# Two-jaw pneumatic angular gripper

## Who needs it
Builders of loaders for machine tools, on gantries and small robots. They have little height above the workpiece and want fingers that swing clear of it. A part must not drop when the air fails.

## Performance
- Workpieces up to 0.65 kg; fingers up to 80 mm long
- Each jaw swings from 3° past parallel to 15° open
- Closing moment 9.4 N m, both jaws together, at 6 bar with fingers parallel
- Without air, at least 2 N m of that remains
- Opens and closes within 0.15 s each at 6 bar
- Static load on each jaw: 220 N along the gripper's axis, 15.6 N m tipping sideways, 38 N m twisting about the axis

## Limits
- 85 mm along the jaws, 50 mm thick, 55 mm high, in any jaw position, without hoses, switches and fingers
- Mass 300 g
- Filtered air, 4 to 6.5 bar
- 5 to 60 °C, chips and coolant mist, IP30; M5 connection for sealing air

## Must fit
- Machine, base face: four M5 on 42 × 27 mm, two 8 mm centring sleeves; or M4 cap screws from the finger side
- Machine, side face: two M4 cap screws 42 mm apart, 17.5 mm from the base, with 8 mm sleeves
- Fingers: two M4 per jaw, 16.5 and 29.5 mm from the centre, with 6 mm sleeves
- Air: M5 hose fittings, or hose-free through either mounting face
- Two round magnetic switches, 4 × 22 mm, for open and closed

## Business
- 1,500 a year
- Works cost no more than €180
- We machine and assemble in house. Regular suppliers cover castings, forgings, mouldings, sintered parts, sheet metal, springs, heat treatment, grinding, coating and catalogue parts.

---

**Moment in a thin body**

I start at the fingertips. 9.4 N m is 4.7 N m per jaw. With the finger face 16.5 mm from the pivot, the tip of an 80 mm finger is 96.5 mm out, so each finger presses with 49 N. At a friction of 0.15 two fingers hold 14.6 N, against 6.4 N for a 0.65 kg part. The rest is for acceleration.

The base pattern sets the thickness: 27 mm between screws plus an 8 mm sleeve is 35 mm, so the body is 36 mm thick. The side screws set the length of the cylinder. They are 42 mm apart in 4.3 mm holes, which leaves 37.7 mm between them. I cut an oval bore of 36 × 25 mm with 10.5 mm corners, 0.85 mm clear of each hole. Its front wall is 5.5 mm thick, of which the switch grooves take 4.15 mm.

The bore has 805 mm², less 50 mm² for an 8 mm rod: 755 mm² × 0.6 N/mm² = 453 N closing at 6 bar. A round bore is easier to make. With 8.6 mm of air fitting, the 50 mm limit allows a body of 41.4 mm, and with the same walls a bore of 30.4 mm. That gives 405 N and, with the lever and spring below, about 8.8 N m after friction. It misses the target even when it uses all the thickness, so the oval stays.

**From one piston to two jaws**

One piston keeps the jaws in step and costs less than two cylinders. Its rod ends in a cross head with two pins, 9.9 mm each side of the axis. Each jaw turns about a pivot 28 mm from the centre, and its driven pin lies 18.2 mm inboard of that. Through the swing this pin shifts 3.8 mm sideways. A pin in a slotted head would have the fewest parts, but it would rub along those 3.8 mm in every stroke. I use short links, 6 mm between eyes, that only turn on greased pins. The stroke is 6.2 mm for 18° of jaw.

With the fingers parallel, the piston moves 18.0 mm per radian of jaw, and that is the lever. Air and spring give (453 + 144) N × 18.0 mm = 10.8 N m. I allow 11 % for seals and joints, which leaves 9.6 N m.

**Holding without air, under a flat cover**

A pilot check valve could trap the air, but a leak would then release the part. I use a spring under the piston: 2.3 mm wire, 19.2 mm outside, 3.8 active coils, 15.5 N/mm. It pushes with 130 N closed, 144 N parallel and 226 N open. At 4 bar the opening side gives 805 × 0.4 = 322 N, so 96 N remain for friction.

Height is the difficulty, because the spring is still 17.3 mm long when fully compressed by the piston. I sink half of it into a well round the rod's guide and half into a cup that rises from the piston into the cover. With the jaws open the gripper is then 48.6 mm high. With the same cover but no cup it would be 8.65 mm higher, 57 mm against the allowed 55.

The price is a loaded cup floor, since the piston's force reaches the rod through it. It is 2.4 mm thick with 0.5 mm radii. I estimate 60 MPa in a grip, still to be tested.

**Materials and processes at 1,500 a year**

The housing keeps about 42 cm³ of metal: 118 g in aluminium, but 330 g in steel, which alone breaks the mass limit. I choose 7075-T6, milled from a block and hard anodised. A die casting would still need its bore, slot and reamed holes cut, and a die at an assumed €30,000 adds €20 a piece in the first year. Cover, piston and jaws are milled from flat bar of the same alloy, so no piece needs a casting or forging tool.

The jaws run in a 15 mm slot whose walls take the side moments. Over the 26 mm or so of flank inside the slot, 38 N m makes a couple of at least 1.4 kN. Each jaw is cut 14.85 mm wide; anodising of both parts takes 0.05 mm of the play and leaves 0.10 mm.

The pivot pins are hardened 420 stainless, ground to 4.95 mm. Taken as a beam across the slot under 650 N (425 N from the link, 220 N from the finger), a pin sees 650 × 15 / 8 = 1,220 N mm, or 146 MPa at its 4.4 mm neck.

The rod and cross head are one piece of tempered 42CrMo4 with a ground shank. In a grip, the links carry most wide open at 6.5 bar: (491 + 226) / 2 N, leaning 32°, is 425 N each. Beside an eye they have 13 mm², so 33 MPa. Wear is what matters, so I mill them from plate sold at 450 HB. Wire-cutting fully hardened blanks would be slow for 3,000 links a year, and the cost aim speaks against it.

**Air, switches and bought parts**

The left port opens and the right port closes. Each carries a brass throttle with a 0.8 mm orifice. One stroke takes about 5 cm³ at 7 bar absolute, or 35 cm³ of free air; the orifice passes roughly 0.5 l/s, so I expect about 0.07 s before the exhaust side slows it. Closing air runs down a drilled duct and along a cross hole to the spring's well. M3 ports in the cover and the back face serve hose-free mounting and are plugged when unused.

Two magnets sit in legs under the piston, 8.5 mm from the middle of the switch grooves. The legs dip into pockets in the floor, so the piston fits one way round only. There are no cables inside; the switch cables leave through a notch in the cover.

I buy the guide bush, O-rings, quad ring, dowels, magnets, screws and plugs. The bush guides rod and piston together, and the piston stays 0.15 mm clear of the bore. The seals are NBR, which suits 5 to 60 °C.

**Putting it together**

Bush, duct ball and rod seal go into the housing first. Rod, links and jaws are pinned together outside and fed into the slot, rod first. The pivot pins enter from the front, stop on vented floors and are locked by set screws in the jaws' ends. Spring and piston go in from the base. The M5 × 20 piston screw is long enough to catch its thread on the uncompressed spring and then draws the piston down. Cover, centre plate, plugs and throttles follow. For service the cover comes off with four screws, and an M3 thread in each pivot pin takes a puller.

**Check against the brief**

- Swing, 3° past parallel to 15° open: met, set by the piston's two stops.
- Closing moment 9.4 N m: 9.6 N m by estimate with fingers parallel, to be tested. At 3° past parallel the same allowance leaves about 9.2 N m.
- 2 N m without air: about 2.3 N m parallel, to be tested.
- Workpiece 0.65 kg with 80 mm fingers: met at rest with air, at 2.3 times the weight before acceleration at 6 bar and 1.7 times at 4 bar. The latter leaves about 0.7 g for lifting; the loader's acceleration has to be asked of the buyer. On the spring alone, plain friction holds it only with fingers up to about 35 mm, and there with almost nothing left for acceleration. From longer ones it drops when the air fails, so this need stays open: the buyer has yet to agree that fingers of every length enclose a part of this weight. Packed instructions, which aren't in the model yet, must then ask for that, and say that for lighter parts the spring's friction grip has to be worked out with the loader's acceleration.
- 0.15 s each way: to be tested.
- Static jaw loads: to be tested.
- Size: met; 74.9 × 44.6 × 48.6 mm against 85 × 50 × 55 mm, jaws open, throttles on.
- Mass: I budget 270 g against 300 g, to be weighed.
- 4 to 6.5 bar: opening at 4 bar has only the 96 N margin, to be tested.
- 5 to 60 °C: met; NBR seals serve from about −30 to 100 °C, standard neodymium magnets to 80 °C.
- IP30: met; with the jaws open, the way in past the centre plate narrows to about 1.6 mm, which stops the 2.5 mm probe. There are no wipers, so chips and mist call for sealing air at the M5 purge port.
- Mounting, finger, air and switch interfaces: met in size, with M5 on 42 × 27 mm, side screws 42 mm apart and 17.5 mm from the base, finger holes 16.5 and 29.5 mm from the centre, 8 and 6 mm sleeve seats, M5 air ports and 4.1 mm switch grooves; switching to be tested.
- €180: not costed, which has to be done before release. Bar stock without tooling, one piston, pre-hardened links and catalogue parts serve it.

Three weak spots remain. Closing on nothing with the heaviest fingers puts an estimated 175 to 210 MPa into the cup floor. 7075-T6 yields at about 500 MPa, so it bears that as an occasional blow; if it happens every cycle, or if the unthrottled hose-free ports are used, heavy fingers need an outside throttle, which the instructions must also ask for. The spring goes from about 550 to 950 MPa in every stroke, so its wire must be shot-peened, which has to be ordered expressly; its fatigue life is still to be worked out for the grade of wire. And a jaw can shift sideways by 0.10 mm, or 0.13 mm if it is cut at its lower limit.

design.py (build123d, millimetres) builds the pieces and their assembly, and ends with product, the parts list, where each made piece names the folder of its shop programs. Its other words: bodies: what moves as one, the first standing still; joins: how the copies of a body hold; joints: a tree, each at 0 in the pose drawn; stops: copies that meet at the end of a range; loops: pins that close a linkage; springs: their two ends; order: each copy with the way it comes from, and how far; show: about six seconds of the product at work; stands: false if it is held, hung or bolted down; mounted: what a wall, door or bench holds; yearly: how many are made in a year; spec: the ratings, loads, sizes and flows of such a product; drives: what moves each axis; tools: tool points with their payload; tolerances: datums, sizes and fits that matter, by piece. Part 1 of 2:

FILE: design.py
"""Two-jaw pneumatic angular gripper, size 64, with closing spring and flat rear cover.

An oval piston pulls a rod with a cross head; two pinned, bone-shaped links swing the base jaws.
Housing sizes count from the middle of its jaw-side face, with z toward the base.
"""
from math import atan2, cos, degrees, hypot, pi, radians, sin, sqrt, tan

from build123d import *


# Housing, outside
LENGTH, WIDTH, HEIGHT = 65, 36, 41.3
BASE_LENGTH, BASE_HEIGHT = 52, 15
SHOULDER_Z, SHOULDER_R = HEIGHT - BASE_HEIGHT, 0.5
CORNER_CHAMFER, LONG_CHAMFER, END_CHAMFER, BLEND_R = 1.6, 1.8, 1.1, 1
BASE_CHAMFER, EDGE, MOUTH = 0.4, 0.3, 0.2  # upright edges of the base; broken edges; mouths of holes
SLOT_W, SLOT_H, SLOT_CHAMFER = 15, 19.5, 0.4
BOSS_X, BOSS_Z, BOSS_R = 13.5, 12.5, 6.5  # the slot is shallower under the spring

# Threads: pitch by diameter; the tap drill is the diameter less the pitch
PITCH = {2.5: 0.45, 3: 0.5, 4: 0.7, 5: 0.8}
DRILL_POINT = 140

# Mounting: M5 from the machine's side, or M4 cap screws (ISO 4762) through the gripper
MOUNT_X, MOUNT_Y, MOUNT_THREAD = 21, 13.5, 5
HEAD_BORE_D, HEAD_BORE_Z = 7.3, HEIGHT - 13.8
SIDE_Z = HEIGHT - 17.5
SIDE_BORE_DEPTH, SIDE_HOLE_D = 10, 4.3  # for M4 cap screws
SLEEVE_D, SLEEVE_DEPTH = 8, 2.5  # H7 seats for 8 mm centring sleeves
MOUNT_HOLES = [(sx * MOUNT_X, sy * MOUNT_Y) for sx, sy in ((1, 1), (-1, 1), (-1, -1), (1, -1))]
SLEEVE_HOLES = MOUNT_HOLES[::2]

# Sensor grooves: C-slots in which round magnetic switches, 4 x 22, slide with 0.1 of play
GROOVE_X, GROOVE_Y, GROOVE_D, GROOVE_MOUTH, GROOVE_END_Z = 2.5, -15.9, 4.1, 3.4, 14.2
GROOVE_REAM_Z, GROOVE_PILOT_D, GROOVE_PILOT_Z = 13.5, 3.7, 13  # the round runs on under the mouth's end

# Label
LABEL_L, LABEL_W, LABEL_T, LABEL_PLAY = 20.5, 5.5, 0.2, 0.1
LABEL_AT = (-15.2, 6.6)

# Jaw, from its pivot, with the fingers parallel
PIVOT_X, PIVOT_Z, PIVOT_D = 28, 13.1, 5
SHUT_ANGLE, OPEN_ANGLE = -3, 15
JAW_PLAY, JAW_W_BAND = 0.15, 0.03  # play in the slot as cut, of which hard anodising takes 0.05; the width's tolerance each way
JAW_W, JAW_R, JAW_FACE, JAW_CHAMFER = SLOT_W - JAW_PLAY, 5.5, 16.5, 0.5
JAW_NOSE_R = 23.9  # the nose is round about the pivot and stays 0.4 off the centre plate
JAW_SLOPE, JAW_DECK, JAW_STEP, JAW_LUG = 50, -3.8, -15, 2.8  # its back falls to a deck, then to the lug above the link's pin
JAW_STEP_R, JAW_EDGE_R, JAW_CORNER_R = 3.1, 0.6, 1.5
FINGER_HOLES, FINGER_THREAD = (1.5, -11.5), 4
FINGER_SEAT_D, FINGER_SEAT_CHAMFER = 6, 0.4  # H7 seats for 6 mm centring sleeves
FINGER_TAP, FINGER_DRILL = 9.5, 11
LOCK_THREAD, LOCK_L, LOCK_CHAMFER = 3, 3, 0.4  # the set screw that holds the pin

# Pivot pin
PIN_D, PIN_PROUD, PIN_END_D, PIN_LEAD = PIVOT_D - 0.05, 0.5, 4.3, 0.9
PIN_L, PIN_VENT_D, PIN_PILOT_D, PIN_PILOT_L = 35, 3, 4.8, 0.5  # it stops on the floor of its bore, short of the rear mounting face
PIN_FRONT = WIDTH / 2 + PIN_PROUD  # from its neck
PIN_DEPTH = PIN_L - PIN_PROUD
PIN_THREAD, PIN_TAP, PIN_DRILL = 3, 6, 7.5  # for a puller
PIN_NECK_D, PIN_NECK_W = 4.4, 3.2  # takes the set screw

# Lever gear: each link lies in a fork of the cross head and of its jaw, and turns greased on two pressed-in dowels (ISO 8734)
DOWEL_D, DOWEL_L, DOWEL_HOLE_D, EYE_D = 3, 14, 2.98, 3.03
JAW_EYE = (-18.2, -10.4)
LINK_L, LINK_END_D, LINK_WAIST, LINK_W = 6, 5.2, 4, 6
FORK_W, FORK_R = LINK_W + 0.2, 1.6
FORK_FLOOR, FORK_END = LINK_END_D / 2 + 0.2, LINK_END_D / 2 + 1.2  # from the pin: to a flat floor, and to an end with round corners
HEAD_EYE_X, HEAD_R, HEAD_CORNER_R, HEAD_W = 9.9, 2.6, 3, 14.8
HEAD_L = 2 * (HEAD_EYE_X + HEAD_R)


def jaw_eye(angle):
    """Where the right jaw's link pin lies (x, z) when the jaw is opened by angle."""
    (x, z), a = JAW_EYE, radians(angle)
    return PIVOT_X + x * cos(a) - z * sin(a), PIVOT_Z + x * sin(a) + z * cos(a)


def head_z(angle):
    """The height of the head's pins at that jaw angle."""
    x, z = jaw_eye(angle)
    return z + sqrt(LINK_L**2 - (HEAD_EYE_X - x) ** 2)


def link_lean(angle):
    """How far the right link leans outward from upright at that jaw angle."""
    x, z = jaw_eye(angle)
    return degrees(atan2(HEAD_EYE_X - x, head_z(angle) - z))


STROKE = head_z(SHUT_ANGLE) - head_z(OPEN_ANGLE)
LIFT = JAW_FACE * cos(radians(SHUT_ANGLE)) - (JAW_R - JAW_CHAMFER) * sin(radians(SHUT_ANGLE)) - PIVOT_Z  # the jaws' outer edges are lowest

# Rear cover: it lies metal to metal on the housing, and its spigot centres it in the bore
SEAT_Z = HEIGHT - 5.2
COVER_T, COVER_BAND, COVER_PLAY = 5.1, 32.6, 0.1
COVER_LAND, COVER_FILLET = 2, 3.2  # round the ends of the bore
CABLE_NOTCH_W, CABLE_NOTCH_Y, CABLE_NOTCH_R = 11, -13.7, 3.2
SCREW_NOTCH_W, SCREW_NOTCH_DEPTH = 6.2, 2.5
COVER_THREAD, COVER_HOLE_D, COVER_SCREW_L, COVER_TAP, COVER_DRILL = 3, 3.2, 8, 6.3, 7.3
COVER_SCREWS = [(-10.5, -14.7), (10.5, -14.7), (7, 15.1), (-7, 15.1)]
SPIGOT_L, SPIGOT_PLAY = 3, 0.06  # play a side as cut, of which hard anodising takes 0.025
STOP_L, STOP_W, STOP_H = 26, 18, 0.5  # two pads stop the piston close round its cup and let the air reach its back
CUP_ROOM_D, CUP_ROOM_CHAMFER, COVER_SKIN = 21.9, 0.4, 1  # the chamfer keeps the pads off the radius at the cup's foot
SEAL_CORD, SEAL_GROOVE_DEPTH = 1, 0.75  # the O-rings of the cover are squeezed 25 %
COVER_SEAL_Z, COVER_SEAL_W = -1.7, 1.4  # the groove in the spigot; its depth counts from the bore
PORT_SEAL_D = 4.5  # outside

# Cylinder and piston
BORE_L, BORE_W, BORE_R = 36, 25, 10.5
BORE_LEAD_L, BORE_LEAD_ANGLE = 1.1, 20
BORE_LEAD = BORE_LEAD_L * tan(radians(BORE_LEAD_ANGLE))
PISTON_T, PISTON_PLAY, PISTON_CHAMFER = 3.6, 0.15, 0.2  # the rod guides the piston, which stays clear of the bore
PISTON_Z = SEAT_Z - SPIGOT_L - STOP_H - PISTON_T
FLOOR_Z = PISTON_Z - STROKE
QUAD_CORD, QUAD_GROOVE_DEPTH, QUAD_GROOVE_W = 1.73, 1.55, 2  # the cord of 1.78, stretched 6 %, is squeezed 10 %; the depth counts from the bore
CUP_D, CUP_BORE_D, CUP_HUB_D, CUP_HUB_Z, CUP_FLOOR, CUP_GAP = 21.5, 19.8, 13.6, 3.8, 2.4, 0.15
CUP_R = 0.5  # in both corners of the cup's floor and round its foot, which carry the piston's force and the blows at the stops
CUP_TOP = SEAT_Z + COVER_T - COVER_SKIN - CUP_GAP - PISTON_Z  # from the piston's underside
PISTON_THREAD, PISTON_HOLE_D, PISTON_SCREW_L, PISTON_HEAD_D, PISTON_SINK_D = 5, 5.5, 20, 11.2, 11.4

# Magnets, like poles up, in two legs of the piston: they pass the middle of the sensor grooves and give about 8 mT there.
# The legs dip into pockets of the floor, so that the piston goes in one way round only
MAGNET_D, MAGNET_L, MAGNET_HOLE_D, MAGNET_HOLE_DEPTH = 3, 6, 3.1, 6.2
MAGNETS = [(-8.3, -9.7), (8.3, -9.7)]
LEG_D, LEG_L, LEG_POCKET_W = 4.6, 8.4, 5.2

# Rod, f7, in a pressed-in, wrapped composite bush 8 x 10 x 10 (ISO 3547), with its seal below the bush
GUIDE_D, BUSH_D, BUSH_L, BUSH_LEAD, BUSH_OVERSIZE, ROD_HOLE_D = 8, 10, 10, 0.6, 0.05, 8.2
BUSH_Z = BOSS_Z + 3.7
ROD_D, ROD_END_D, ROD_LEAD, ROD_TAP, ROD_DRILL = GUIDE_D - 0.02, 7.2, 1, 17.2, 18.5
ROD_SEAT_D, ROD_SEAT_DEPTH = GUIDE_D + 0.03, 3  # in the piston; it is 8 H7 after anodising
ROD_RELIEF_D, ROD_RELIEF_W = 7.7, 1  # run-out for the grinding wheel
ROD_END_Z = PISTON_Z + CUP_HUB_Z + ROD_SEAT_DEPTH
ROD_TOP = round(ROD_END_Z - head_z(SHUT_ANGLE), 2)  # from the head's pins
ROD_SEAL_CORD, ROD_SEAL_GROOVE_D, ROD_SEAL_GROOVE_W, ROD_SEAL_Z = 1.5, 10.5, 2, BOSS_Z + 2

# Closing spring, round the rod, sunk into dividing wall and piston so that it fits under the flat cover
WELL_D, WELL_HUB_D, WELL_Z, HUB_Z = 24.2, 14, BOSS_Z + 1.6, BUSH_Z + BUSH_L
SPRING_WIRE, SPRING_D, SPRING_COILS, SPRING_FREE = 2.3, 19.2, 3.8, 31.9
SPRING_FITTED = round(PISTON_Z + CUP_TOP - CUP_FLOOR - WELL_Z, 2)

# Air: A on the left opens, B on the right closes; M5 ports
PORT_X, PORT_Z, PORT_THREAD = 15.5, HEIGHT - 10, 5
PORT_TAP, PORT_DRILL = 5.1, 6.3
CROSS_X, CROSS_Z = 13.5, HEIGHT - 17.9
PURGE_Z, PURGE_THREAD, PURGE_PLUG_L = HEIGHT - 32, 5, 5
PLUG_THREAD, PLUG_L, PLUG_SUNK, PLUG_TAP, PLUG_DRILL = 3, 3, 0.2, 4, 5.4
FEED_D, FEED_DEPTH, FEED_A_Z, FEED_B_Z = 1.2, 11, 32.7, 22.9  # fine holes enter the bore beyond each end of the piston seal's travel
FEED_SLOT, FEED_SLOT_W, FEED_SLOT_Z = (12, 8.2), 5, FEED_B_Z - 1  # in the floor, at front and back
DUCT_D, FRONT_DUCT, BACK_DUCT = 1.5, (14.3, -12.9), (13, 14)
BALL_D, BALL_SEAT_D, BALL_SEAT_DEPTH = 2, 1.9, 1.8  # a pressed-in ball shuts the top of duct B
COVER_PORTS = [(s * BACK_DUCT[0], BACK_DUCT[1]) for s in (1, -1)]  # hose-free ports b and a
BACK_PORTS = [(BACK_DUCT[0], FEED_B_Z), (-BACK_DUCT[0], FEED_A_Z)]  # the same in the back face

# Throttle: M5 stud and M5 port to ISO 16030; the stud reaches 4 into its port, and its collar centres the sealing ring
THROTTLE_AF, THROTTLE_L, THROTTLE_FACE_D, THROTTLE_TURNS = 7, 8, 6.8, (2, 12)
MARK_FIRST, MARK_PITCH, MARK_W, MARK_D = 1.2, 1, 0.4, 7.6
STUD_L, STUD_COLLAR_L, STUD_NECK_D, STUD_NECK_L, STUD_CHAMFER = 4.6, 0.4, 3.9, 1.2, 0.5
THROTTLE_TAP, THROTTLE_DRILL, STUD_BORE_D, STUD_BORE_DEPTH, ORIFICE_D = 5, 6.3, 1.5, 4, 0.8
RING_D, RING_T = 7.7, 0.6

# Centre plate
PLATE_W, PLATE_L, PLATE_T, PLATE_R, PLATE_EDGE_R = 15, 31.8, 1.5, 2.8, 0.2
PLATE_THREAD, PLATE_HOLE_D, PLATE_SINK_D, PLATE_HEAD_D, PLATE_SCREW_L = 2.5, 3.2, 5.3, 4.7, 6
PLATE_RIM = (PLATE_SINK_D - PLATE_HEAD_D) / 2  # the head's plain rim brings it flush
PLATE_TAP, PLATE_DRILL = 5.6, 6.6
PLATE_SCREWS = [(sx * 4, sy * 12.5) for sx in (-1, 1) for sy in (-1, 1)]

UPWARD = (Align.CENTER, Align.CENTER, Align.MIN)
DOWNWARD = (Align.CENTER, Align.CENTER, Align.MAX)


def point_length(d):
    """The length of a drill's point."""
    return d / 2 / tan(radians(DRILL_POINT / 2))


def hole(*steps, mouth=0.0, point=False):
    """A stepped hole down from z = 0: (diameter, depth) from the mouth inward."""
    r = steps[0][0] / 2
    outline, z = [(0, 0), (r + mouth, 0)], -mouth
    for d, depth in steps:
        outline += [(d / 2, z), (d / 2, -depth)]
        z = -depth
    outline.append((0, z - point * point_length(steps[-1][0])))
    with BuildPart(mode=Mode.PRIVATE) as tool:
        with BuildSketch(Plane.XZ):
            Polygon(*dict.fromkeys(outline), align=None)
        revolve(axis=Axis.Z)
    return tool.part


def tapped(d, tap, drill, mouth=MOUTH, point=True):
    """A blind tapped hole, plain at its major diameter."""
    return hole((d, tap), (d - PITCH[d], drill), mouth=mouth, point=point)


def front(x, z):
    return Location((x, -WIDTH / 2, z), (90, 0, 0))


def back(x, z):
    return Location((x, WIDTH / 2, z), (-90, 0, 0))


def below(x, y, z=0):
    return Location((x, y, z), (180, 0, 0))


def blended_outline(w, h, size):
    """A rectangle whose corners are chamfered and blended."""
    x, y, run = w / 2, h / 2, BLEND_R * tan(radians(22.5))
    slant = run / sqrt(2)
    with BuildSketch(mode=Mode.PRIVATE) as outline:
        with BuildLine():
            side = Line((x, 0), (x, y - size - run))
            bevel = Line((x - slant, y - size + slant), (x - size + slant, y - slant))
            top = Line((x - size - run, y), (0, y))
            RadiusArc(side @ 1, bevel @ 0, -BLEND_R)
            RadiusArc(bevel @ 1, top @ 0, -BLEND_R)
            mirror(about=Plane.YZ)
            mirror(about=Plane.XZ)
        make_face()
    return outline.sketch


def base_outline():
    with BuildSketch(mode=Mode.PRIVATE) as outline:
        Rectangle(BASE_LENGTH, WIDTH)
        chamfer(outline.vertices(), BASE_CHAMFER)
    return outline.sketch


def oval(grow=0.0):
    """The bore's outline, grown all round."""
    with BuildSketch(mode=Mode.PRIVATE) as outline:
        RectangleRounded(BORE_L + 2 * grow, BORE_W + 2 * grow, BORE_R + grow)
    return outline.sketch


def cover_cross(grow, width):
    """A band from front to back, with two lobes over the ends of the bore."""
    with BuildSketch(mode=Mode.PRIVATE) as outline:
        Rectangle(COVER_BAND + 2 * grow, width)
        add(oval(COVER_LAND + grow))
        inner = [v for v in outline.vertices() if abs(v.Y) < BORE_W / 2 and abs(abs(v.X) - COVER_BAND / 2 - grow) < 0.01]
        fillet(inner, COVER_FILLET - grow)
    return outline.sketch


def cover_outline():
    with BuildSketch(mode=Mode.PRIVATE) as outline:
        add(cover_cross(0, WIDTH))
        with Locations((0, CABLE_NOTCH_Y - WIDTH / 4)):
            RectangleRounded(CABLE_NOTCH_W, WIDTH / 2, CABLE_NOTCH_R, mode=Mode.SUBTRACT)
        chamfer([v for v in outline.vertices() if abs(v.Y) > WIDTH / 2 - 0.01], EDGE)
    return outline.sketch


def base_posts():
    """What is left of the base at each side of the cover."""
    with BuildSketch(mode=Mode.PRIVATE) as outline:
        add(base_outline())
        add(cover_cross(COVER_PLAY, WIDTH + 2), mode=Mode.SUBTRACT)
        chamfer([v for v in outline.vertices() if abs(v.Y) > WIDTH / 2 - 0.01 and abs(v.X) < MOUNT_X], EDGE)
    return outline.sketch


def label_outline(grow=0.0):
    with BuildSketch(mode=Mode.PRIVATE) as outline:
        SlotOverall(LABEL_L + 2 * grow, LABEL_W + 2 * grow)
    return outline.sketch


def to_well(x, y):
    """The middle line of a slot that runs from a point of the floor into the spring's well."""
    f = (WELL_D + WELL_HUB_D) / 4 / hypot(x, y)
    return (f * x, f * y), (x, y)


def floor_slots():
    """Middle line, width and bottom height (z) of the pockets for the piston's legs, and of the slots that lead the closing air."""
    feeds = [(FEED_SLOT[0], s * FEED_SLOT[1]) for s in (-1, 1)]
    return [(to_well(*p), LEG_POCKET_W, WELL_Z) for p in MAGNETS] + [(to_well(*p), FEED_SLOT_W, FEED_SLOT_Z) for p in feeds]


def make_housing():
    with BuildPart() as housing:
        # Jaw block, with chamfered and blended corners and lower edges
        extrude(blended_outline(LENGTH, WIDTH, CORNER_CHAMFER), SHOULDER_Z, dir=(0, 0, 1))
        extrude(Plane.YZ.offset(-LENGTH) * Pos(0, HEIGHT / 2) * blended_outline(WIDTH, HEIGHT, LONG_CHAMFER), 2 * LENGTH, dir=(1, 0, 0), mode=Mode.INTERSECT)
        extrude(Plane.XZ.offset(WIDTH) * Pos(0, HEIGHT / 2) * blended_outline(LENGTH, HEIGHT, END_CHAMFER), 2 * WIDTH, dir=(0, 1, 0), mode=Mode.INTERSECT)
        chamfer(housing.edges().group_by(Axis.Z)[-1], MOUTH)

        # Base block, its two posts and the roots of the shoulders
        extrude(Plane.XY.offset(SHOULDER_Z - MOUTH) * base_outline(), SEAT_Z - SHOULDER_Z + MOUTH)
        extrude(Plane.XY.offset(SEAT_Z) * base_posts(), HEIGHT - SEAT_Z)
        chamfer(housing.edges().group_by(Axis.Z)[-1], MOUTH)
        with BuildSketch(Plane.XZ):
            with Locations((0, SHOULDER_Z)):
                Rectangle(BASE_LENGTH + 2 * SHOULDER_R, SHOULDER_R, align=(Align.CENTER, Align.MIN))
            with Locations(*[(s * (BASE_LENGTH / 2 + SHOULDER_R), SHOULDER_Z + SHOULDER_R) for s in (-1, 1)]):
                Circle(SHOULDER_R, mode=Mode.SUBTRACT)
        extrude(amount=WIDTH / 2 - BASE_CHAMFER, both=True)

        # Jaw slot, chamfered at both ends and along the edges where the lever gear goes in
        Box(LENGTH, SLOT_W, BOSS_Z, align=UPWARD, mode=Mode.SUBTRACT)
        with BuildSketch():
            with Locations(*[(s * (BOSS_X + LENGTH / 2), 0) for s in (-1, 1)]):
                RectangleRounded(LENGTH, SLOT_W, BOSS_R)
        extrude(amount=SLOT_H, mode=Mode.SUBTRACT)
        for s in (-1, 1):
            with BuildSketch(Plane.YZ.offset(s * LENGTH / 2)):
                Rectangle(SLOT_W + 2 * SLOT_CHAMFER, 2 * (SLOT_H + SLOT_CHAMFER))
            extrude(amount=-s * SLOT_CHAMFER, taper=45, mode=Mode.SUBTRACT)
        with BuildSketch(Plane.YZ):
            Trapezoid(SLOT_W + 2 * SLOT_CHAMFER, SLOT_CHAMFER, 45, align=(Align.CENTER, Align.MIN))
        extrude(amount=LENGTH / 2, both=True, mode=Mode.SUBTRACT)

        # Cylinder bore with its lead-in; the spring's well round the hub; slots in the floor
        extrude(Plane.XY.offset(FLOOR_Z) * oval(), SEAT_Z - FLOOR_Z, mode=Mode.SUBTRACT)
        extrude(Plane.XY.offset(SEAT_Z) * oval(BORE_LEAD), -BORE_LEAD_L, taper=BORE_LEAD_ANGLE, mode=Mode.SUBTRACT)
        with Locations((0, 0, WELL_Z)):
            Cylinder(WELL_D / 2, FLOOR_Z - WELL_Z, align=UPWARD, mode=Mode.SUBTRACT)
        for ((x0, y0), (x1, y1)), width, z in floor_slots():
            with BuildSketch(Plane.XY.offset(z)):
                SlotCenterPoint(((x0 + x1) / 2, (y0 + y1) / 2), (x1, y1), width)
            extrude(amount=FLOOR_Z - z, mode=Mode.SUBTRACT)
        with Locations((0, 0, WELL_Z)):
            Cylinder(WELL_HUB_D / 2, HUB_Z - WELL_Z, align=UPWARD)

        # Seat of the guide bush, the rod's way and its seal groove
        with Locations((0, 0, HUB_Z)):
            add(hole((BUSH_D, BUSH_L), mouth=EDGE), mode=Mode.SUBTRACT)
        with Locations(below(0, 0, BOSS_Z)):
            add(hole((ROD_HOLE_D, BUSH_Z - BOSS_Z), mouth=MOUTH), mode=Mode.SUBTRACT)
        with Locations((0, 0, ROD_SEAL_Z)):
            Cylinder(ROD_SEAL_GROOVE_D / 2, ROD_SEAL_GROOVE_W, mode=Mode.SUBTRACT)

        # Pivot bores, in line in both walls; the rear wall keeps a floor with a vent
        with Locations(front(-PIVOT_X, PIVOT_Z), front(PIVOT_X, PIVOT_Z)):
            add(hole((PIVOT_D, PIN_DEPTH - PIN_PILOT_L), (PIN_PILOT_D, PIN_DEPTH), mouth=MOUTH), mode=Mode.SUBTRACT)
        with Locations(back(-PIVOT_X, PIVOT_Z), back(PIVOT_X, PIVOT_Z)):
            add(hole((PIN_VENT_D, WIDTH - PIN_DEPTH), mouth=MOUTH), mode=Mode.SUBTRACT)

        # Base mounting and through mounting
        with Locations(*[below(x, y) for x, y in MOUNT_HOLES]):
            add(hole((HEAD_BORE_D, HEAD_BORE_Z), mouth=MOUTH), mode=Mode.SUBTRACT)
        with Locations(*[(x, y, HEIGHT) for x, y in MOUNT_HOLES]):
            add(hole((MOUNT_THREAD, HEIGHT - HEAD_BORE_Z), mouth=MOUTH), mode=Mode.SUBTRACT)
        with Locations(*[(x, y, HEIGHT) for x, y in SLEEVE_HOLES]):
            add(hole((SLEEVE_D, SLEEVE_DEPTH), mouth=MOUTH / 2), mode=Mode.SUBTRACT)

        # Side mounting
        with Locations(front(-MOUNT_X, SIDE_Z), front(MOUNT_X, SIDE_Z)):
            add(hole((HEAD_BORE_D, SIDE_BORE_DEPTH), (SIDE_HOLE_D, WIDTH), mouth=MOUTH), mode=Mode.SUBTRACT)
        with Locations(back(-MOUNT_X, SIDE_Z), back(MOUNT_X, SIDE_Z)):
            add(hole((SLEEVE_D, SLEEVE_DEPTH), mouth=MOUTH), mode=Mode.SUBTRACT)

        # Threads for cover and centre plate
        with Locations(*[(x, y, SEAT_Z) for x, y in COVER_SCREWS]):
            add(tapped(COVER_THREAD, COVER_TAP, COVER_DRILL, MOUTH / 2), mode=Mode.SUBTRACT)
        with Locations(*[below(x, y) for x, y in PLATE_SCREWS]):
            add(tapped(PLATE_THREAD, PLATE_TAP, PLATE_DRILL), mode=Mode.SUBTRACT)

        # Main ports, purge port, the cross hole that feeds the rod side, and the hose-free ports
        with Locations(front(-PORT_X, PORT_Z), front(PORT_X, PORT_Z)):
            add(tapped(PORT_THREAD, PORT_TAP, PORT_DRILL, point=False), mode=Mode.SUBTRACT)
        with Locations(front(0, PURGE_Z)):
            add(hole((PURGE_THREAD, WIDTH / 2), mouth=MOUTH), mode=Mode.SUBTRACT)
        with Locations(front(CROSS_X, CROSS_Z), *[back(*p) for p in BACK_PORTS]):
            add(tapped(PLUG_THREAD, PLUG_TAP, PLUG_DRILL, point=False), mode=Mode.SUBTRACT)
        with Locations(front(-PORT_X, FEED_A_Z), front(CROSS_X, FEED_B_Z), *[back(*p) for p in BACK_PORTS]):
            add(hole((FEED_D, FEED_DEPTH)), mode=Mode.SUBTRACT)

        # Upright ducts, drilled from the cover's seat
        for x, y, z in ducts():
            with Locations((x, y, SEAT_Z)):
                add(hole((DUCT_D, SEAT_Z - z), point=True), mode=Mode.SUBTRACT)
        with Locations((*FRONT_DUCT, SEAT_Z)):
            add(hole((BALL_SEAT_D, BALL_SEAT_DEPTH), mouth=MOUTH / 2), mode=Mode.SUBTRACT)

        # Sensor grooves
        for x in (-GROOVE_X, GROOVE_X):
            with Locations((x, GROOVE_Y, SEAT_Z)):
                add(hole((GROOVE_D, SEAT_Z - GROOVE_REAM_Z), (GROOVE_PILOT_D, SEAT_Z - GROOVE_PILOT_Z), point=True), mode=Mode.SUBTRACT)
            with BuildSketch(Plane.XZ.offset(WIDTH / 2)):
                SlotCenterPoint((x, SEAT_Z), (x, GROOVE_END_Z), GROOVE_MOUTH)
            extrude(amount=-WIDTH / 2 - GROOVE_Y, mode=Mode.SUBTRACT)
            with BuildSketch(Plane.XZ.offset(WIDTH / 2)):
                SlotCenterPoint((x, SEAT_Z), (x, GROOVE_END_Z), GROOVE_MOUTH + 2 * MOUTH)
            extrude(amount=-MOUTH, taper=45, mode=Mode.SUBTRACT)

        # Pocket for the label
        extrude(front(*LABEL_AT) * label_outline(LABEL_PLAY), -LABEL_T, mode=Mode.SUBTRACT)
    return housing.part


def ducts():
    """x, y and lower end of each upright duct: B, and the hose-free ports b and a."""
    return [(*FRONT_DUCT, FEED_B_Z), *[(x, BACK_DUCT[1], z) for x, z in BACK_PORTS]]


def make_rear_cover():
    with BuildPart() as cover:
        extrude(cover_outline(), COVER_T)
        sides = cover.edges().group_by(Axis.Z)[0].filter_by(lambda e: abs(e.center().X) > COVER_BAND / 2 - EDGE)
        chamfer(sides, MOUTH)  # lead-in between the housing's posts
        with BuildSketch(Plane.YZ):  # broken edges at the seam
            with Locations((-WIDTH / 2, 0), (WIDTH / 2, 0)):
                RegularPolygon(MOUTH, 4)
        extrude(amount=COVER_BAND / 2, both=True, mode=Mode.SUBTRACT)
        with BuildSketch(Plane.XY.offset(COVER_T)):
            for x, y in COVER_SCREWS:
                SlotCenterPoint((x, 2 * y), (x, y), SCREW_NOTCH_W)
        extrude(amount=-SCREW_NOTCH_DEPTH, mode=Mode.SUBTRACT)
        chamfer(cover.edges().group_by(Axis.Z)[-1], MOUTH)
        with BuildSketch(Plane.XZ.offset(WIDTH / 2)):
            with Locations(*[(x, COVER_T) for x, y in COVER_SCREWS if y < 0]):
                Rectangle(SCREW_NOTCH_W + 2 * EDGE, 2 * (SCREW_NOTCH_DEPTH + EDGE))
        extrude(amount=-EDGE, taper=45, mode=Mode.SUBTRACT)
        with Locations(*[(x, y, COVER_T) for x, y in COVER_SCREWS]):
            Hole(COVER_HOLE_D / 2)

        # Hose-free ports, M3, each with a recess for its O-ring
        with Locations(*[(x, y, COVER_T) for x, y in COVER_PORTS]):
            add(hole((PLUG_THREAD, PLUG_TAP), (PLUG_THREAD - PITCH[PLUG_THREAD], COVER_T), mouth=MOUTH / 2), mode=Mode.SUBTRACT)
        with Locations(*COVER_PORTS):
            Cylinder(PORT_SEAL_D / 2, SEAL_GROOVE_DEPTH, align=UPWARD, mode=Mode.SUBTRACT)

        # Spigot with its lead-in and seal groove, the piston's stop, and room for the piston's cup
        extrude(oval(-SPIGOT_PLAY), -SPIGOT_L)
        chamfer(cover.edges().group_by(Axis.Z)[0], MOUTH)
        extrude(Plane.XY.offset(COVER_SEAL_Z) * seal_groove(SEAL_GROOVE_DEPTH), COVER_SEAL_W / 2, both=True, mode=Mode.SUBTRACT)
        with Locations((0, 0, -SPIGOT_L)):
            Box(STOP_L, STOP_W, STOP_H, align=DOWNWARD)
        with Locations(below(0, 0, -SPIGOT_L - STOP_H)):
            add(hole((CUP_ROOM_D, STOP_H + SPIGOT_L + COVER_T - COVER_SKIN), mouth=CUP_ROOM_CHAMFER), mode=Mode.SUBTRACT)
    return cover.part


def seal_groove(depth):
    with BuildSketch(mode=Mode.PRIVATE) as outline:
        add(oval())
        add(oval(-depth), mode=Mode.SUBTRACT)
    return outline.sketch


def make_piston():
    with BuildPart() as piston:
        extrude(oval(-PISTON_PLAY), PISTON_T)
        chamfer(piston.edges().filter_by(Plane.XY), PISTON_CHAMFER)
        Cylinder(CUP_D / 2, CUP_TOP, align=UPWARD)
        extrude(Plane.XY.offset(PISTON_T / 2) * seal_groove(QUAD_GROOVE_DEPTH), QUAD_GROOVE_W / 2, both=True, mode=Mode.SUBTRACT)

        # The spring's cup, and the hub with the rod's seat and the screw
        Cylinder(CUP_BORE_D / 2, CUP_TOP - CUP_FLOOR, align=UPWARD, mode=Mode.SUBTRACT)
        with Locations((0, 0, CUP_HUB_Z)):
            Cylinder(CUP_HUB_D / 2, CUP_TOP - CUP_HUB_Z, align=UPWARD)
        rounds = piston.edges().filter_by(GeomType.CIRCLE)
        corners = rounds.filter_by_position(Axis.Z, CUP_TOP - CUP_FLOOR - 0.01, CUP_TOP - CUP_FLOOR + 0.01)
        foot = rounds.filter_by(lambda e: abs(e.radius - CUP_D / 2) < 0.01).sort_by(Axis.Z)[0]
        fillet([*corners, foot], CUP_R)
        with Locations(below(0, 0, CUP_HUB_Z)):
            add(hole((ROD_SEAT_D, ROD_SEAT_DEPTH), mouth=EDGE), mode=Mode.SUBTRACT)
        with Locations((0, 0, CUP_TOP)):
            CounterSinkHole(PISTON_HOLE_D / 2, PISTON_SINK_D / 2, counter_sink_angle=90)

        # Legs for the magnets
        with Locations(*MAGNETS):
            Cylinder(LEG_D / 2, LEG_L, align=DOWNWARD)
        with Locations(*[below(x, y, -LEG_L) for x, y in MAGNETS]):
            add(hole((MAGNET_HOLE_D, MAGNET_HOLE_DEPTH), mouth=MOUTH / 2), mode=Mode.SUBTRACT)
    return piston.part


def head_outline():
    """The cross head from the front; its lower corners are rounded to clear the jaws."""
    with BuildSketch(mode=Mode.PRIVATE) as outline:
        Rectangle(HEAD_L, 2 * HEAD_R)
        fillet(outline.vertices().group_by(Axis.Y)[0], HEAD_CORNER_R)
    return outline.sketch


def make_piston_rod():
    r = ROD_D / 2
    with BuildPart() as rod:
        extrude(Plane.XZ * head_outline(), HEAD_W / 2, both=True)
        chamfer(rod.edges().filter_by(Axis.X).group_by(Axis.Z)[-1], EDGE)  # lead-in to the slot
        with BuildSketch(Plane.XZ):
            neck = [(0, 0), (ROD_RELIEF_D / 2, 0), (ROD_RELIEF_D / 2, HEAD_R + ROD_RELIEF_W), (r, HEAD_R + ROD_RELIEF_W)]
            Polygon(*neck, (r, ROD_TOP - ROD_LEAD), (ROD_END_D / 2, ROD_TOP), (0, ROD_TOP), align=None)
        revolve(axis=Axis.Z)
        with Locations((0, 0, ROD_TOP)):
            add(tapped(PISTON_THREAD, ROD_TAP, ROD_DRILL), mode=Mode.SUBTRACT)

        # Forks for the links, and the holes of their pins
        with BuildSketch():
            with Locations(*[(s * (HEAD_EYE_X + FORK_END), 0) for s in (-1, 1)]):
                RectangleRounded(4 * FORK_END, FORK_W, FORK_R)
        extrude(amount=HEAD_R, both=True, mode=Mode.SUBTRACT)
        with Locations(*[Location((s * HEAD_EYE_X, -t * HEAD_W / 2, 0), (t * 90, 0, 0)) for s in (-1, 1) for t in (-1, 1)]):
            add(hole((DOWEL_HOLE_D, HEAD_W), mouth=MOUTH), mode=Mode.SUBTRACT)
    return rod.part


def link_outline():
    """A bone: two round ends, and a waist of one arc that touches both."""
    r, half, waist = LINK_END_D / 2, LINK_L / 2, LINK_WAIST / 2
    waist_r = (half**2 + waist**2 - r**2) / (2 * (r - waist))
    f = r / (r + waist_r)
    x, y = f * (waist + waist_r), f * half
    with BuildSketch(mode=Mode.PRIVATE) as outline:
        with BuildLine():
            ThreePointArc((-x, y), (0, -r), (x, y))
            ThreePointArc((x, y), (waist, half), (x, LINK_L - y))
            ThreePointArc((x, LINK_L - y), (0, LINK_L + r), (-x, LINK_L - y))
            ThreePointArc((-x, LINK_L - y), (-waist, half), (-x, y))
        make_face()
    return outline.sketch


def make_link():
    with BuildPart() as link:
        extrude(link_outline(), LINK_W / 2, both=True)
        with Locations((0, 0), (0, LINK_L)):
            Hole(EYE_D / 2)
        chamfer(link.edges().filter_by(Plane.XY), MOUTH)
    return link.part


def jaw_outline():
    """The right jaw from the front, about its pivot."""
    slope, lug = radians(JAW_SLOPE), JAW_EYE[1] + JAW_LUG
    toe = (-sqrt(JAW_NOSE_R**2 - JAW_FACE**2), -JAW_FACE)
    tip = (-sqrt(JAW_NOSE_R**2 - lug**2), lug)
    foot = (JAW_DECK / tan(slope) - JAW_R / sin(slope), JAW_DECK)
    with BuildSketch(mode=Mode.PRIVATE) as outline:
        with BuildLine():
            Polyline(toe, (JAW_R - JAW_CHAMFER, -JAW_FACE), (JAW_R, JAW_CHAMFER - JAW_FACE), (JAW_R, 0))
            crown = CenterArc((0, 0), JAW_R, 0, 90 + JAW_SLOPE)
            Polyline(crown @ 1, foot, (JAW_STEP, JAW_DECK), (JAW_STEP, lug), tip)
            RadiusArc(tip, toe, -JAW_NOSE_R)
        make_face()
        for corner, r in ((foot, JAW_STEP_R), ((JAW_STEP, lug), JAW_STEP_R), ((JAW_STEP, JAW_DECK), JAW_EDGE_R), (tip, JAW_CORNER_R)):
            fillet(outline.vertices().sort_by_distance((*corner, 0))[0], r)
    return outline.sketch


def make_base_jaw():
    eye_x, eye_z = JAW_EYE
    with BuildPart() as jaw:
        extrude(Plane.XZ * jaw_outline(), JAW_W / 2, both=True)
        flanks = jaw.edges().filter_by(lambda e: abs(abs(e.center().Y) - JAW_W / 2) < 0.01)
        chamfer(flanks, JAW_CHAMFER)  # also the lead-in to the slot

        # Pivot bore and its set screw
        with Locations(*[Location((0, -t * JAW_W / 2, 0), (t * 90, 0, 0)) for t in (-1, 1)]):
            add(hole((PIVOT_D, JAW_W), mouth=EDGE), mode=Mode.SUBTRACT)
        with Locations(Location((JAW_R, 0, 0), (0, 90, 0))):
            add(hole((LOCK_THREAD, JAW_R), mouth=LOCK_CHAMFER), mode=Mode.SUBTRACT)

        # Fork for the link, and the hole of its pin
        with BuildSketch(Plane.YZ.offset(eye_x + FORK_FLOOR)):
            with Locations((0, eye_z - FORK_END)):
                RectangleRounded(FORK_W, JAW_FACE, FORK_R, align=(Align.CENTER, Align.MIN))
        extrude(amount=-JAW_FACE, mode=Mode.SUBTRACT)
        with Locations(*[Location((eye_x, -t * JAW_W / 2, eye_z), (t * 90, 0, 0)) for t in (-1, 1)]):
            add(hole((DOWEL_HOLE_D, JAW_W), mouth=MOUTH), mode=Mode.SUBTRACT)

        # Finger holes
        with Locations(*[below(x, 0, -JAW_FACE) for x in FINGER_HOLES]):
            add(hole((FINGER_SEAT_D, SLEEVE_DEPTH), mouth=FINGER_SEAT_CHAMFER), mode=Mode.SUBTRACT)
            add(tapped(FINGER_THREAD, FINGER_TAP, FINGER_DRILL, 0), mode=Mode.SUBTRACT)
    return jaw.part


def make_pivot_pin():
    r = PIN_D / 2
    with BuildPart() as pin:
        with BuildSketch(Plane.XZ):
            fore, aft = ([(PIN_NECK_D / 2, PIN_NECK_W / 2), (r, PIN_NECK_W / 2), (r, end - PIN_LEAD), (PIN_END_D / 2, end), (0, end)] for end in (PIN_FRONT, PIN_L - PIN_FRONT))
            Polygon(*[(x, -z) for x, z in reversed(aft)], *fore, align=None)
        revolve(axis=Axis.Z)
        with Locations((0, 0, PIN_FRONT)):
            add(tapped(PIN_THREAD, PIN_TAP, PIN_DRILL, MOUTH / 2), mode=Mode.SUBTRACT)
    return pin.part


def make_throttle():
    r, corner = PORT_THREAD / 2, THROTTLE_AF / sqrt(3)
    with BuildPart() as throttle:
        with BuildSketch():
            RegularPolygon(corner, 6)
        extrude(amount=THROTTLE_L)
        with BuildSketch(Plane.XZ):
            rim = THROTTLE_FACE_D / 2
            Polygon((0, 0), (rim + 1, 0), (rim + 1, THROTTLE_L - tan(radians(30))), (rim, THROTTLE_L), (0, THROTTLE_L), align=None)
            with Locations(*[(MARK_D / 2, z) for z in mark_heights()]):
                Rectangle(1, MARK_W, align=(Align.MIN, Align.CENTER), mode=Mode.SUBTRACT)
        revolve(axis=Axis.Z, mode=Mode.INTERSECT)
        with BuildSketch(Plane.XZ):
            neck = [(r, -STUD_NECK_L), (STUD_NECK_D / 2, -STUD_NECK_L), (STUD_NECK_D / 2, -STUD_COLLAR_L), (r, -STUD_COLLAR_L)]
            Polygon((0, 0), (0, -STUD_L), (r - STUD_CHAMFER, -STUD_L), (r, STUD_CHAMFER - STUD_L), *neck, (r, 0), align=None)
        revolve(axis=Axis.Z)

        # The hose's port, the orifice and the way out
        with Locations((0, 0, THROTTLE_L)):
            add(tapped(PORT_THREAD, THROTTLE_TAP, THROTTLE_DRILL), mode=Mode.SUBTRACT)
            Hole(ORIFICE_D / 2)
        with Locations(below(0, 0, -STUD_L)):
            add(hole((STUD_BORE_D, STUD_BORE_DEPTH), point=True), mode=Mode.SUBTRACT)
    return throttle.part


def mark_heights():
    return [THROTTLE_L - MARK_FIRST - k * MARK_PITCH for k in range(3)]


def make_centre_plate():
    with BuildPart() as plate:
        with BuildSketch():
            RectangleRounded(PLATE_W, PLATE_L, PLATE_R)
        extrude(amount=PLATE_T)
        fillet(plate.edges().group_by(Axis.Z)[-1], PLATE_EDGE_R)
        with Locations(*[(x, y, PLATE_T) for x, y in PLATE_SCREWS]):
            CounterSinkHole(PLATE_HOLE_D / 2, PLATE_SINK_D / 2, counter_sink_angle=90)
    return plate.part


def make_label():
    with BuildPart() as label:
        extrude(label_outline(), LABEL_T)
    return label.part


def make_spring():
    with BuildPart() as spring:
        Cylinder(SPRING_D / 2, SPRING_FITTED, align=UPWARD)
        Cylinder(SPRING_D / 2 - SPRING_WIRE, SPRING_FITTED, align=UPWARD, mode=Mode.SUBTRACT)
    return spring.part


# Bought parts


def make_quad_ring():
    """Four lobes round a core, as it lies stretched in the piston's groove."""
    lobe = QUAD_CORD / 5
    with BuildPart() as ring:
        path = oval(QUAD_CORD / 2 - QUAD_GROOVE_DEPTH).wire()
        with BuildSketch(Plane.YZ):
            with Locations(((BORE_W + QUAD_CORD) / 2 - QUAD_GROOVE_DEPTH, 0)):
                Rectangle(QUAD_CORD - lobe, QUAD_CORD - lobe)
                with GridLocations(QUAD_CORD - 2 * lobe, QUAD_CORD - 2 * lobe, 2, 2):
                    Circle(lobe)
        sweep(path=path)
    return ring.part


def make_cover_seal():
    """An O-ring, as it lies in the spigot's groove."""
    with BuildPart() as ring:
        path = oval(SEAL_CORD / 2 - SEAL_GROOVE_DEPTH).wire()
        with BuildSketch(Plane.YZ):
            with Locations(((BORE_W + SEAL_CORD) / 2 - SEAL_GROOVE_DEPTH, 0)):
                Circle(SEAL_CORD / 2)
        sweep(path=path)
    return ring.part


def make_o_ring(bore, cord):
    with BuildPart() as seal:
        Torus((bore + cord) / 2, cord / 2)
    return seal.part


def make_guide_bush():
    with BuildPart() as bush:
        Cylinder((BUSH_D + BUSH_OVERSIZE) / 2, BUSH_L, align=UPWARD)
        chamfer(bush.edges().filter_by(GeomType.CIRCLE), BUSH_LEAD, BUSH_LEAD * tan(radians(20)), reference=bush.faces().filter_by(GeomType.CYLINDER)[0])
        Hole(GUIDE_D / 2)
        chamfer(bush.edges().filter_by(GeomType.CIRCLE).filter_by(lambda e: abs(e.radius - GUIDE_D / 2) < 0.01), MOUTH)
        with Locations((0, -BUSH_D / 2, 0)):
            Box(0.18, BUSH_D, BUSH_L, align=UPWARD, mode=Mode.SUBTRACT)  # its joint lies away from the load
    return bush.part


def make_link_pin():
    """ISO 8734: a lead of 15 degrees at one end, the other rounded."""
    with BuildPart() as pin:
        Cylinder(DOWEL_D / 2, DOWEL_L)
        chamfer(pin.edges().sort_by(Axis.Z)[0], 0.5, 0.13, reference=pin.faces().filter_by(GeomType.CYLINDER)[0])
        fillet(pin.edges().sort_by(Axis.Z)[-1], 0.08 * DOWEL_D)
    return pin.part


def make_duct_ball():
    with BuildPart() as ball:
        Sphere(BALL_D / 2)
    return ball.part


def make_sealing_ring():
    with BuildPart() as ring:
        Cylinder(RING_D / 2, RING_T, align=UPWARD)
        fillet(ring.edges().filter_by(GeomType.CIRCLE), RING_T / 3)
        Hole(PORT_THREAD / 2 + 0.05)
    return ring.part


def make_magnet():
    with BuildPart() as magnet:
        Cylinder(MAGNET_D / 2, MAGNET_L, align=UPWARD)
        chamfer(magnet.edges().filter_by(GeomType.CIRCLE), 0.15)
    return magnet.part


def hexagon_socket(z, af, depth):
    with BuildPart(mode=Mode.PRIVATE) as socket:
        with BuildSketch(Plane.XY.offset(z)):
            RegularPolygon(af / 2, 6, major_radius=False, rotation=30)
        extrude(amount=-depth)
    return socket.part


def make_cover_screw():
    """DIN 7984 M3: head 5.5 x 2."""
    with BuildPart() as screw:
        Cylinder(2.75, 2, align=UPWARD)
        fillet(screw.edges().filter_by(GeomType.CIRCLE), 0.2)
        Cylinder(COVER_THREAD / 2, COVER_SCREW_L, align=DOWNWARD)
        chamfer(screw.edges().sort_by(Axis.Z)[0], 0.35)
        add(hexagon_socket(2, 2, 1.5), mode=Mode.SUBTRACT)
    return screw.part


def make_countersunk_screw(d, length, head_d, af, rim=0.0):
    with BuildPart() as screw:
        with BuildSketch(Plane.XZ):
            outline = [(0, 0), (0, -length), (0.4 * d, -length), (d / 2, 0.1 * d - length), (d / 2, (d - head_d) / 2 - rim), (head_d / 2, -rim), (head_d / 2, 0)]
            Polygon(*dict.fromkeys(outline), align=None)
        revolve(axis=Axis.Z)
        add(hexagon_socket(0, af, 0.4 * d), mode=Mode.SUBTRACT)
    return screw.part


def make_set_screw():
    with BuildPart() as screw:
        Cylinder(LOCK_THREAD / 2, LOCK_L, align=DOWNWARD)
        chamfer(screw.edges().filter_by(GeomType.CIRCLE), 0.35)
        add(hexagon_socket(0, 1.5, 1.2), mode=Mode.SUBTRACT)
    return screw.part


def make_plug(d, length):
    """A set screw with a six-lobe socket, DIN 34827."""
    with BuildPart() as plug:
        Cylinder(d / 2, length, align=DOWNWARD)
        chamfer(plug.edges().filter_by(GeomType.CIRCLE), 0.11 * d)
        with BuildSketch():
            Circle(0.29 * d)
            with PolarLocations(0.31 * d, 6, 15):
                Circle(0.11 * d, mode=Mode.SUBTRACT)
        extrude(amount=-0.4 * length, mode=Mode.SUBTRACT)
        Cone(0.18 * d, 0.33 * d, 0.1 * d, align=DOWNWARD, mode=Mode.SUBTRACT)
    return plug.part

if __name__ == "__main__":
    housing, cover, plate, label = make_housing(), make_rear_cover(), make_centre_plate(), make_label()
    piston, rod, link, jaw, pin, spring = make_piston(), make_piston_rod(), make_link(), make_base_jaw(), make_pivot_pin(), make_spring()
    throttle, ring, quad_ring, cover_seal, magnet = make_throttle(), make_sealing_ring(), make_quad_ring(), make_cover_seal(), make_magnet()
    rod_seal, port_seal = make_o_ring(GUIDE_D, ROD_SEAL_CORD), make_o_ring(PORT_SEAL_D - 2 * SEAL_CORD, SEAL_CORD)
    bush, link_pin, ball = make_guide_bush(), make_link_pin(), make_duct_ball()
    cover_screw, set_screw = make_cover_screw(), make_set_screw()
    piston_screw = make_countersunk_screw(PISTON_THREAD, PISTON_SCREW_L, PISTON_HEAD_D, 3)
    plate_screw = make_countersunk_screw(PLATE_THREAD, PLATE_SCREW_L, PLATE_HEAD_D, 1.5, PLATE_RIM)
    purge_plug, port_plug = make_plug(PURGE_THREAD, PURGE_PLUG_L), make_plug(PLUG_THREAD, PLUG_L)

    body = Location((0, 0, LIFT))
    sides = [body, body * Rot(0, 0, 180)]
    jaws = [side * Location((PIVOT_X, 0, PIVOT_Z), (0, -SHUT_ANGLE, 0)) for side in sides]
    eye_x, eye_z = jaw_eye(SHUT_ANGLE)
    eyes = [(s * x, z) for x, z in ((HEAD_EYE_X, ROD_END_Z - ROD_TOP), (eye_x, eye_z)) for s in (1, -1)]
    ports = [body * front(s * PORT_X, PORT_Z) for s in (-1, 1)]
    plugged = [front(CROSS_X, CROSS_Z), *[back(*p) for p in BACK_PORTS], *[Pos(x, y, SEAT_Z + COVER_T) for x, y in COVER_PORTS]]

    assembly = Compound(children=[
        body * housing,  # Housing-1
        body * Pos(0, 0, BUSH_Z) * bush,  # Guide bush-1
        body * Pos(0, 0, ROD_SEAL_Z) * rod_seal,  # Rod seal-1
        body * Pos(*FRONT_DUCT, SEAT_Z - BALL_SEAT_DEPTH + sqrt(BALL_D**2 - DUCT_D**2) / 2) * ball,  # Duct ball-1
        body * Pos(0, 0, ROD_END_Z - ROD_TOP) * rod,  # Piston rod-1
        *[side * Location((eye_x, 0, eye_z), (0, link_lean(SHUT_ANGLE), 0)) * Rot(90, 0, 0) * link for side in sides],  # Link
        *[body * Location((x, 0, z), (90, 0, 0)) * link_pin for x, z in eyes],  # Link pin
        *[place * jaw for place in jaws],  # Base jaw
        *[body * Location((s * PIVOT_X, 0, PIVOT_Z), (90, 0, 0)) * pin for s in (1, -1)],  # Pivot pin
        *[place * Location((PIN_NECK_D / 2 + LOCK_L, 0, 0), (0, 90, 0)) * set_screw for place in jaws],  # Set screw
        body * Pos(0, 0, WELL_Z) * spring,  # Spring-1
        body * Pos(0, 0, PISTON_Z) * piston,  # Piston-1
        body * Pos(0, 0, PISTON_Z + PISTON_T / 2) * quad_ring,  # Quad ring-1
        *[body * Pos(x, y, PISTON_Z - LEG_L + MAGNET_HOLE_DEPTH - MAGNET_L) * magnet for x, y in MAGNETS],  # Magnet
        body * Pos(0, 0, PISTON_Z + CUP_TOP - (PISTON_SINK_D - PISTON_HEAD_D) / 2) * piston_screw,  # Piston screw-1
        body * Pos(0, 0, SEAT_Z) * cover,  # Rear cover-1
        body * Pos(0, 0, SEAT_Z + COVER_SEAL_Z) * cover_seal,  # Cover seal-1
        *[body * Pos(x, y, SEAT_Z + SEAL_GROOVE_DEPTH / 2) * port_seal for x, y in COVER_PORTS],  # Port seal
        *[body * Pos(x, y, SEAT_Z + COVER_T - SCREW_NOTCH_DEPTH) * cover_screw for x, y in COVER_SCREWS],  # Cover screw
        body * below(0, 0) * plate,  # Centre plate-1
        *[body * below(x, y, -PLATE_T) * plate_screw for x, y in PLATE_SCREWS],  # Plate screw
        *[port * ring for port in ports],  # Sealing ring
        *[port * Location((0, 0, RING_T), (0, 0, turn)) * throttle for port, turn in zip(ports, THROTTLE_TURNS)],  # Throttle
        body * front(0, PURGE_Z) * Pos(0, 0, -PLUG_SUNK) * purge_plug,  # Purge plug-1
        *[body * place * Pos(0, 0, -PLUG_SUNK) * port_plug for place in plugged],  # Port plug
        body * front(*LABEL_AT) * Pos(0, 0, -LABEL_T) * label,  # Label-1
    ])


def copies(name, count):
    return [f"{name}-{k + 1}" for k in range(count)]


def thread(d, start, end, male=True):
    return {"male": male, "d": d, "pitch": PITCH[d], "from": list(start), "to": list(end)}


def at(x, z):
    return [x, 0, z + LIFT]


ALUMINIUM = "aluminium 7075-T6"
SWING = OPEN_ANGLE - SHUT_ANGLE
LINK_SWING = link_lean(SHUT_ANGLE) - link_lean(OPEN_ANGLE)
PARALLEL = round(head_z(SHUT_ANGLE) - head_z(0), 2)  # the piston's travel at which the fingers stand parallel
ROD_SIDE_AREA = BORE_L * BORE_W - (4 - pi) * BORE_R**2 - pi / 4 * GUIDE_D**2
BAR, MOST_BAR, CLOSING_S = 6, 6.5, 0.07
CLOSING_NM = 9.4  # both jaws together, from air and spring
JAW_FZ, JAW_MX, JAW_MZ, FINGER_L = 220, 15.6, 38, 80  # N, N m, N m and mm for each jaw
FINGER_X, FINGER_Z = PIVOT_X + sum(FINGER_HOLES) / 2, PIVOT_Z - JAW_FACE

product = {
    "name": "Two-jaw pneumatic angular gripper, size 64",
    "yearly": 1500,
    "pieces": {
        "Housing": {"folder": "housing", "material": ALUMINIUM, "finish": "#c6b89a anodised aluminium",
                    "threads": [thread(PORT_THREAD, (s * PORT_X, -WIDTH / 2, PORT_Z), (s * PORT_X, PORT_TAP - WIDTH / 2, PORT_Z), False) for s in (-1, 1)]},
        "Rear cover": {"folder": "rear_cover", "material": ALUMINIUM, "finish": "#a09376 anodised aluminium"},
        "Piston": {"folder": "piston", "material": ALUMINIUM, "finish": "#a09376 anodised aluminium"},
        "Piston rod": {"folder": "piston_rod", "material": "alloy steel 42CrMo4", "finish": "steel"},
        # The links are milled and reamed in steel that is sold hard, not wire-cut at 60 HRC
        "Link": {"folder": "link", "material": "wear steel 450 HB", "finish": "steel"},
        "Base jaw": {"folder": "base_jaw", "material": ALUMINIUM, "finish": "#5c5b68 anodised aluminium"},
        "Pivot pin": {"folder": "pivot_pin", "material": "stainless steel 420", "finish": "steel"},
        # 15.5 N/mm: 130 N shut, 144 N with the fingers parallel, 226 N open.
        # The wire is shot-peened; its ends are closed, ground and deburred, and sit flat in the well and between the cup's radii.
        "Spring": {"folder": "spring", "material": "spring steel", "finish": "blackened steel"},
        "Centre plate": {"folder": "centre_plate", "material": "stainless steel 304", "finish": "stainless steel"},
        "Throttle": {"folder": "throttle", "material": "brass C360", "finish": "nickel",
                     "threads": [thread(PORT_THREAD, (0, 0, -STUD_NECK_L), (0, 0, -STUD_L))]},
        "Label": {"folder": "label", "material": "PET", "finish": "#173a63 plastic"},
        "Quad ring": {"bought": "quad ring 28.3 x 1.78, NBR 70", "material": "rubber NBR", "finish": "black rubber", "grams": 0.3},
        "Rod seal": {"bought": "ORING 8x1.5", "material": "rubber NBR", "finish": "black rubber"},
        "Cover seal": {"bought": "O-ring 31 x 1, NBR 70", "material": "rubber NBR", "finish": "black rubber", "grams": 0.1},
        "Port seal": {"bought": "ORING 2.5x1", "material": "rubber NBR", "finish": "black rubber"},
        "Guide bush": {"bought": "wrapped composite bush 8 x 10 x 10", "material": "mild steel strip with sintered bronze and PTFE lining", "finish": "tin-plated steel", "grams": 2.12},
        "Link pin": {"bought": "hardened dowel pin 3 m6 x 14, steel, ISO 8734", "material": "hardened steel, 60 HRC", "finish": "ground steel", "grams": 0.78},
        "Duct ball": {"bought": "BALL 2"},
        "Sealing ring": {"bought": "sealing ring for M5, 5.1 x 7.7 x 0.6, polyamide", "material": "PA6", "finish": "black plastic", "grams": 0.02},
        "Magnet": {"bought": "MAGNET 3x6"},
        "Piston screw": {"bought": "ISO10642 M5x20"},
        "Set screw": {"bought": "ISO4026 M3x3"},
        "Cover screw": {"bought": "low-head socket cap screw DIN 7984 M3x8, 8.8", "material": "steel", "finish": "zinc steel", "grams": 0.7,
                        "threads": [thread(COVER_THREAD, (0, 0, 0), (0, 0, -COVER_SCREW_L))]},
        "Plate screw": {"bought": "countersunk socket screw M2.5x6, head 4.7, A2", "material": "stainless steel 304", "finish": "stainless steel", "grams": 0.3,
                        "threads": [thread(PLATE_THREAD, (0, 0, (PLATE_THREAD - PLATE_SINK_D) / 2), (0, 0, -PLATE_SCREW_L))]},
        "Purge plug": {"bought": "six-lobe set screw DIN 34827 M5x5, with thread sealant", "material": "steel", "finish": "zinc steel", "grams": 0.6,
                       "threads": [thread(PURGE_THREAD, (0, 0, 0), (0, 0, -PURGE_PLUG_L))]},
        "Port plug": {"bought": "six-lobe set screw DIN 34827 M3x3, with thread sealant", "material": "steel", "finish": "blackened steel", "grams": 0.13,
                      "threads": [thread(PLUG_THREAD, (0, 0, 0), (0, 0, -PLUG_L))]},
    },
    "bodies": {
        "frame": ["Housing-1"],
        "piston": ["Piston-1", "Piston rod-1", "Piston screw-1", "Quad ring-1", *copies("Magnet", 2), "Link pin-1", "Link pin-2"],
        "right link": ["Link-1"],
        "left link": ["Link-2"],
        "right jaw": ["Base jaw-1", "Pivot pin-1", "Set screw-1", "Link pin-3"],
        "left jaw": ["Base jaw-2", "Pivot pin-2", "Set screw-2", "Link pin-4"],
    },
    "joins": [["Magnet-1", "Piston-1", "glue"], ["Magnet-2", "Piston-1", "glue"], ["Label-1", "Housing-1", "glue"],
              ["Guide bush-1", "Housing-1", "press"], ["Duct ball-1", "Housing-1", "press"],
              *[[pin, fork, "press"] for pin, fork in zip(copies("Link pin", 4), ["Piston rod-1", "Piston rod-1", *copies("Base jaw", 2)])],
              # Anaerobic sealant on the plugs, and on the piston screw's thread and under its head; a key undoes it
              *[[plug, "Housing-1", "glue"] for plug in ["Purge plug-1", *copies("Port plug", 3)]], ["Port plug-4", "Rear cover-1", "glue"], ["Port plug-5", "Rear cover-1", "glue"],
              ["Piston screw-1", "Piston rod-1", "glue"], ["Piston screw-1", "Piston-1", "glue"],
              # Medium threadlocker; a key undoes it
              *[[screw, "Housing-1", "glue"] for screw in [*copies("Cover screw", 4), *copies("Plate screw", 4)]],
              ["Set screw-1", "Base jaw-1", "glue"], ["Set screw-2", "Base jaw-2", "glue"]],
    "joints": [
        {"name": "piston", "type": "slide", "on": "frame", "moves": "piston", "at": at(0, PISTON_Z), "axis": [0, 0, 1], "range": [-STROKE, 0]},
        *[{"name": f"{side} jaw", "type": "hinge", "on": "frame", "moves": f"{side} jaw", "at": at(s * PIVOT_X, PIVOT_Z), "axis": [0, s, 0], "range": [-SWING, 0]}
          for side, s in (("right", 1), ("left", -1))],
        *[{"name": f"{side} link", "type": "hinge", "on": "piston", "moves": f"{side} link", "at": at(s * HEAD_EYE_X, head_z(SHUT_ANGLE)), "axis": [0, -s, 0], "range": [0, LINK_SWING]}
          for side, s in (("right", 1), ("left", -1))],
    ],
    "loops": [{"between": [f"{side} link", f"{side} jaw"], "at": at(s * jaw_eye(SHUT_ANGLE)[0], jaw_eye(SHUT_ANGLE)[1]), "axis": [0, 1, 0]}
              for side, s in (("right", 1), ("left", -1))],
    "stops": [{"joint": "piston", "at": 0, "between": ["Piston-1", "Rear cover-1"]}, {"joint": "piston", "at": -STROKE, "between": ["Piston-1", "Housing-1"]}],
    "springs": [{"copy": "Spring-1", "from": ["frame", at(0, WELL_Z)], "to": ["piston", at(0, WELL_Z + SPRING_FITTED)]}],
    # Supply: air at 4 to 6.5 bar from a 5/2 valve outside; A opens, B closes. There is no electric rail, board or cable.
    # The ratings are those of the air alone, closing; the spring adds 130 to 226 N to them and takes as much from opening.
    # At 4 bar the piston opens with 322 N, which leaves 96 N for the seals and joints.
    "drives": [{"joint": "piston", "by": ["Housing-1", "Piston-1"], "rated": round(ROD_SIDE_AREA * BAR / 10), "peak": round(ROD_SIDE_AREA * MOST_BAR / 10), "speed": round(STROKE / CLOSING_S)}],
    "tools": [{"on": "Base jaw-1", "at": at(FINGER_X, FINGER_Z), "payload_kg": 0.65}],
    "order": [
        {"put": ["Housing-1"]},
        {"put": ["Guide bush-1", "Duct ball-1"], "from": [0, 0, 1], "travel": 30},
        {"put": ["Rod seal-1"], "from": [0, 0, -1], "travel": 20},
        {"group": "lever gear", "steps": [
            {"put": ["Piston rod-1"]},
            {"put": copies("Link", 2), "from": [0, 0, -1], "travel": 10},
            {"put": ["Link pin-1", "Link pin-2"], "from": [0, -1, 0], "travel": 20},
            {"put": copies("Base jaw", 2), "from": [0, 0, -1], "travel": 20},
            {"put": ["Link pin-3", "Link pin-4"], "from": [0, -1, 0], "travel": 20}]},
        {"put": ["@lever gear"], "from": [0, 0, -1], "travel": 40},
        {"put": copies("Pivot pin", 2), "from": [0, -1, 0], "travel": 40},
        {"put": ["Set screw-1"], "from": [cos(radians(SHUT_ANGLE)), 0, sin(radians(SHUT_ANGLE))], "travel": 8},
        {"put": ["Set screw-2"], "from": [-cos(radians(SHUT_ANGLE)), 0, sin(radians(SHUT_ANGLE))], "travel": 8},
        {"put": ["Spring-1"], "from": [0, 0, 1], "travel": 30},
        {"group": "piston", "steps": [
            {"put": ["Piston-1"]},
            {"put": copies("Magnet", 2), "from": [0, 0, -1], "travel": 8},
            {"put": ["Quad ring-1"], "from": [0, 0, 1], "travel": 12}]},
        # The piston lies on the free spring with its legs in the bore; its screw already takes eight turns, draws it down and is tight at 4 N m
        {"put": ["@piston"], "from": [0, 0, 1], "travel": 25},
        {"put": ["Piston screw-1"], "from": [0, 0, 1], "travel": 25},
        {"group": "cover", "steps": [
            {"put": ["Rear cover-1"]},
            {"put": ["Cover seal-1", *copies("Port seal", 2)], "from": [0, 0, -1], "travel": 8}]},
        {"put": ["@cover"], "from": [0, 0, 1], "travel": 12},
        {"put": [*copies("Cover screw", 4), "Port plug-4", "Port plug-5"], "from": [0, 0, 1], "travel": 14},
        {"put": ["Centre plate-1"], "from": [0, 0, -1], "travel": 8},
        {"put": copies("Plate screw", 4), "from": [0, 0, -1], "travel": 10},
        {"put": ["Port plug-2", "Port plug-3"], "from": [0, 1, 0], "travel": 8},
        {"put": ["Port plug-1", "Purge plug-1", "Label-1", *copies("Sealing ring", 2)], "from": [0, -1, 0], "travel": 10},
        {"put": copies("Throttle", 2), "from": [0, -1, 0], "travel": 10},
    ],
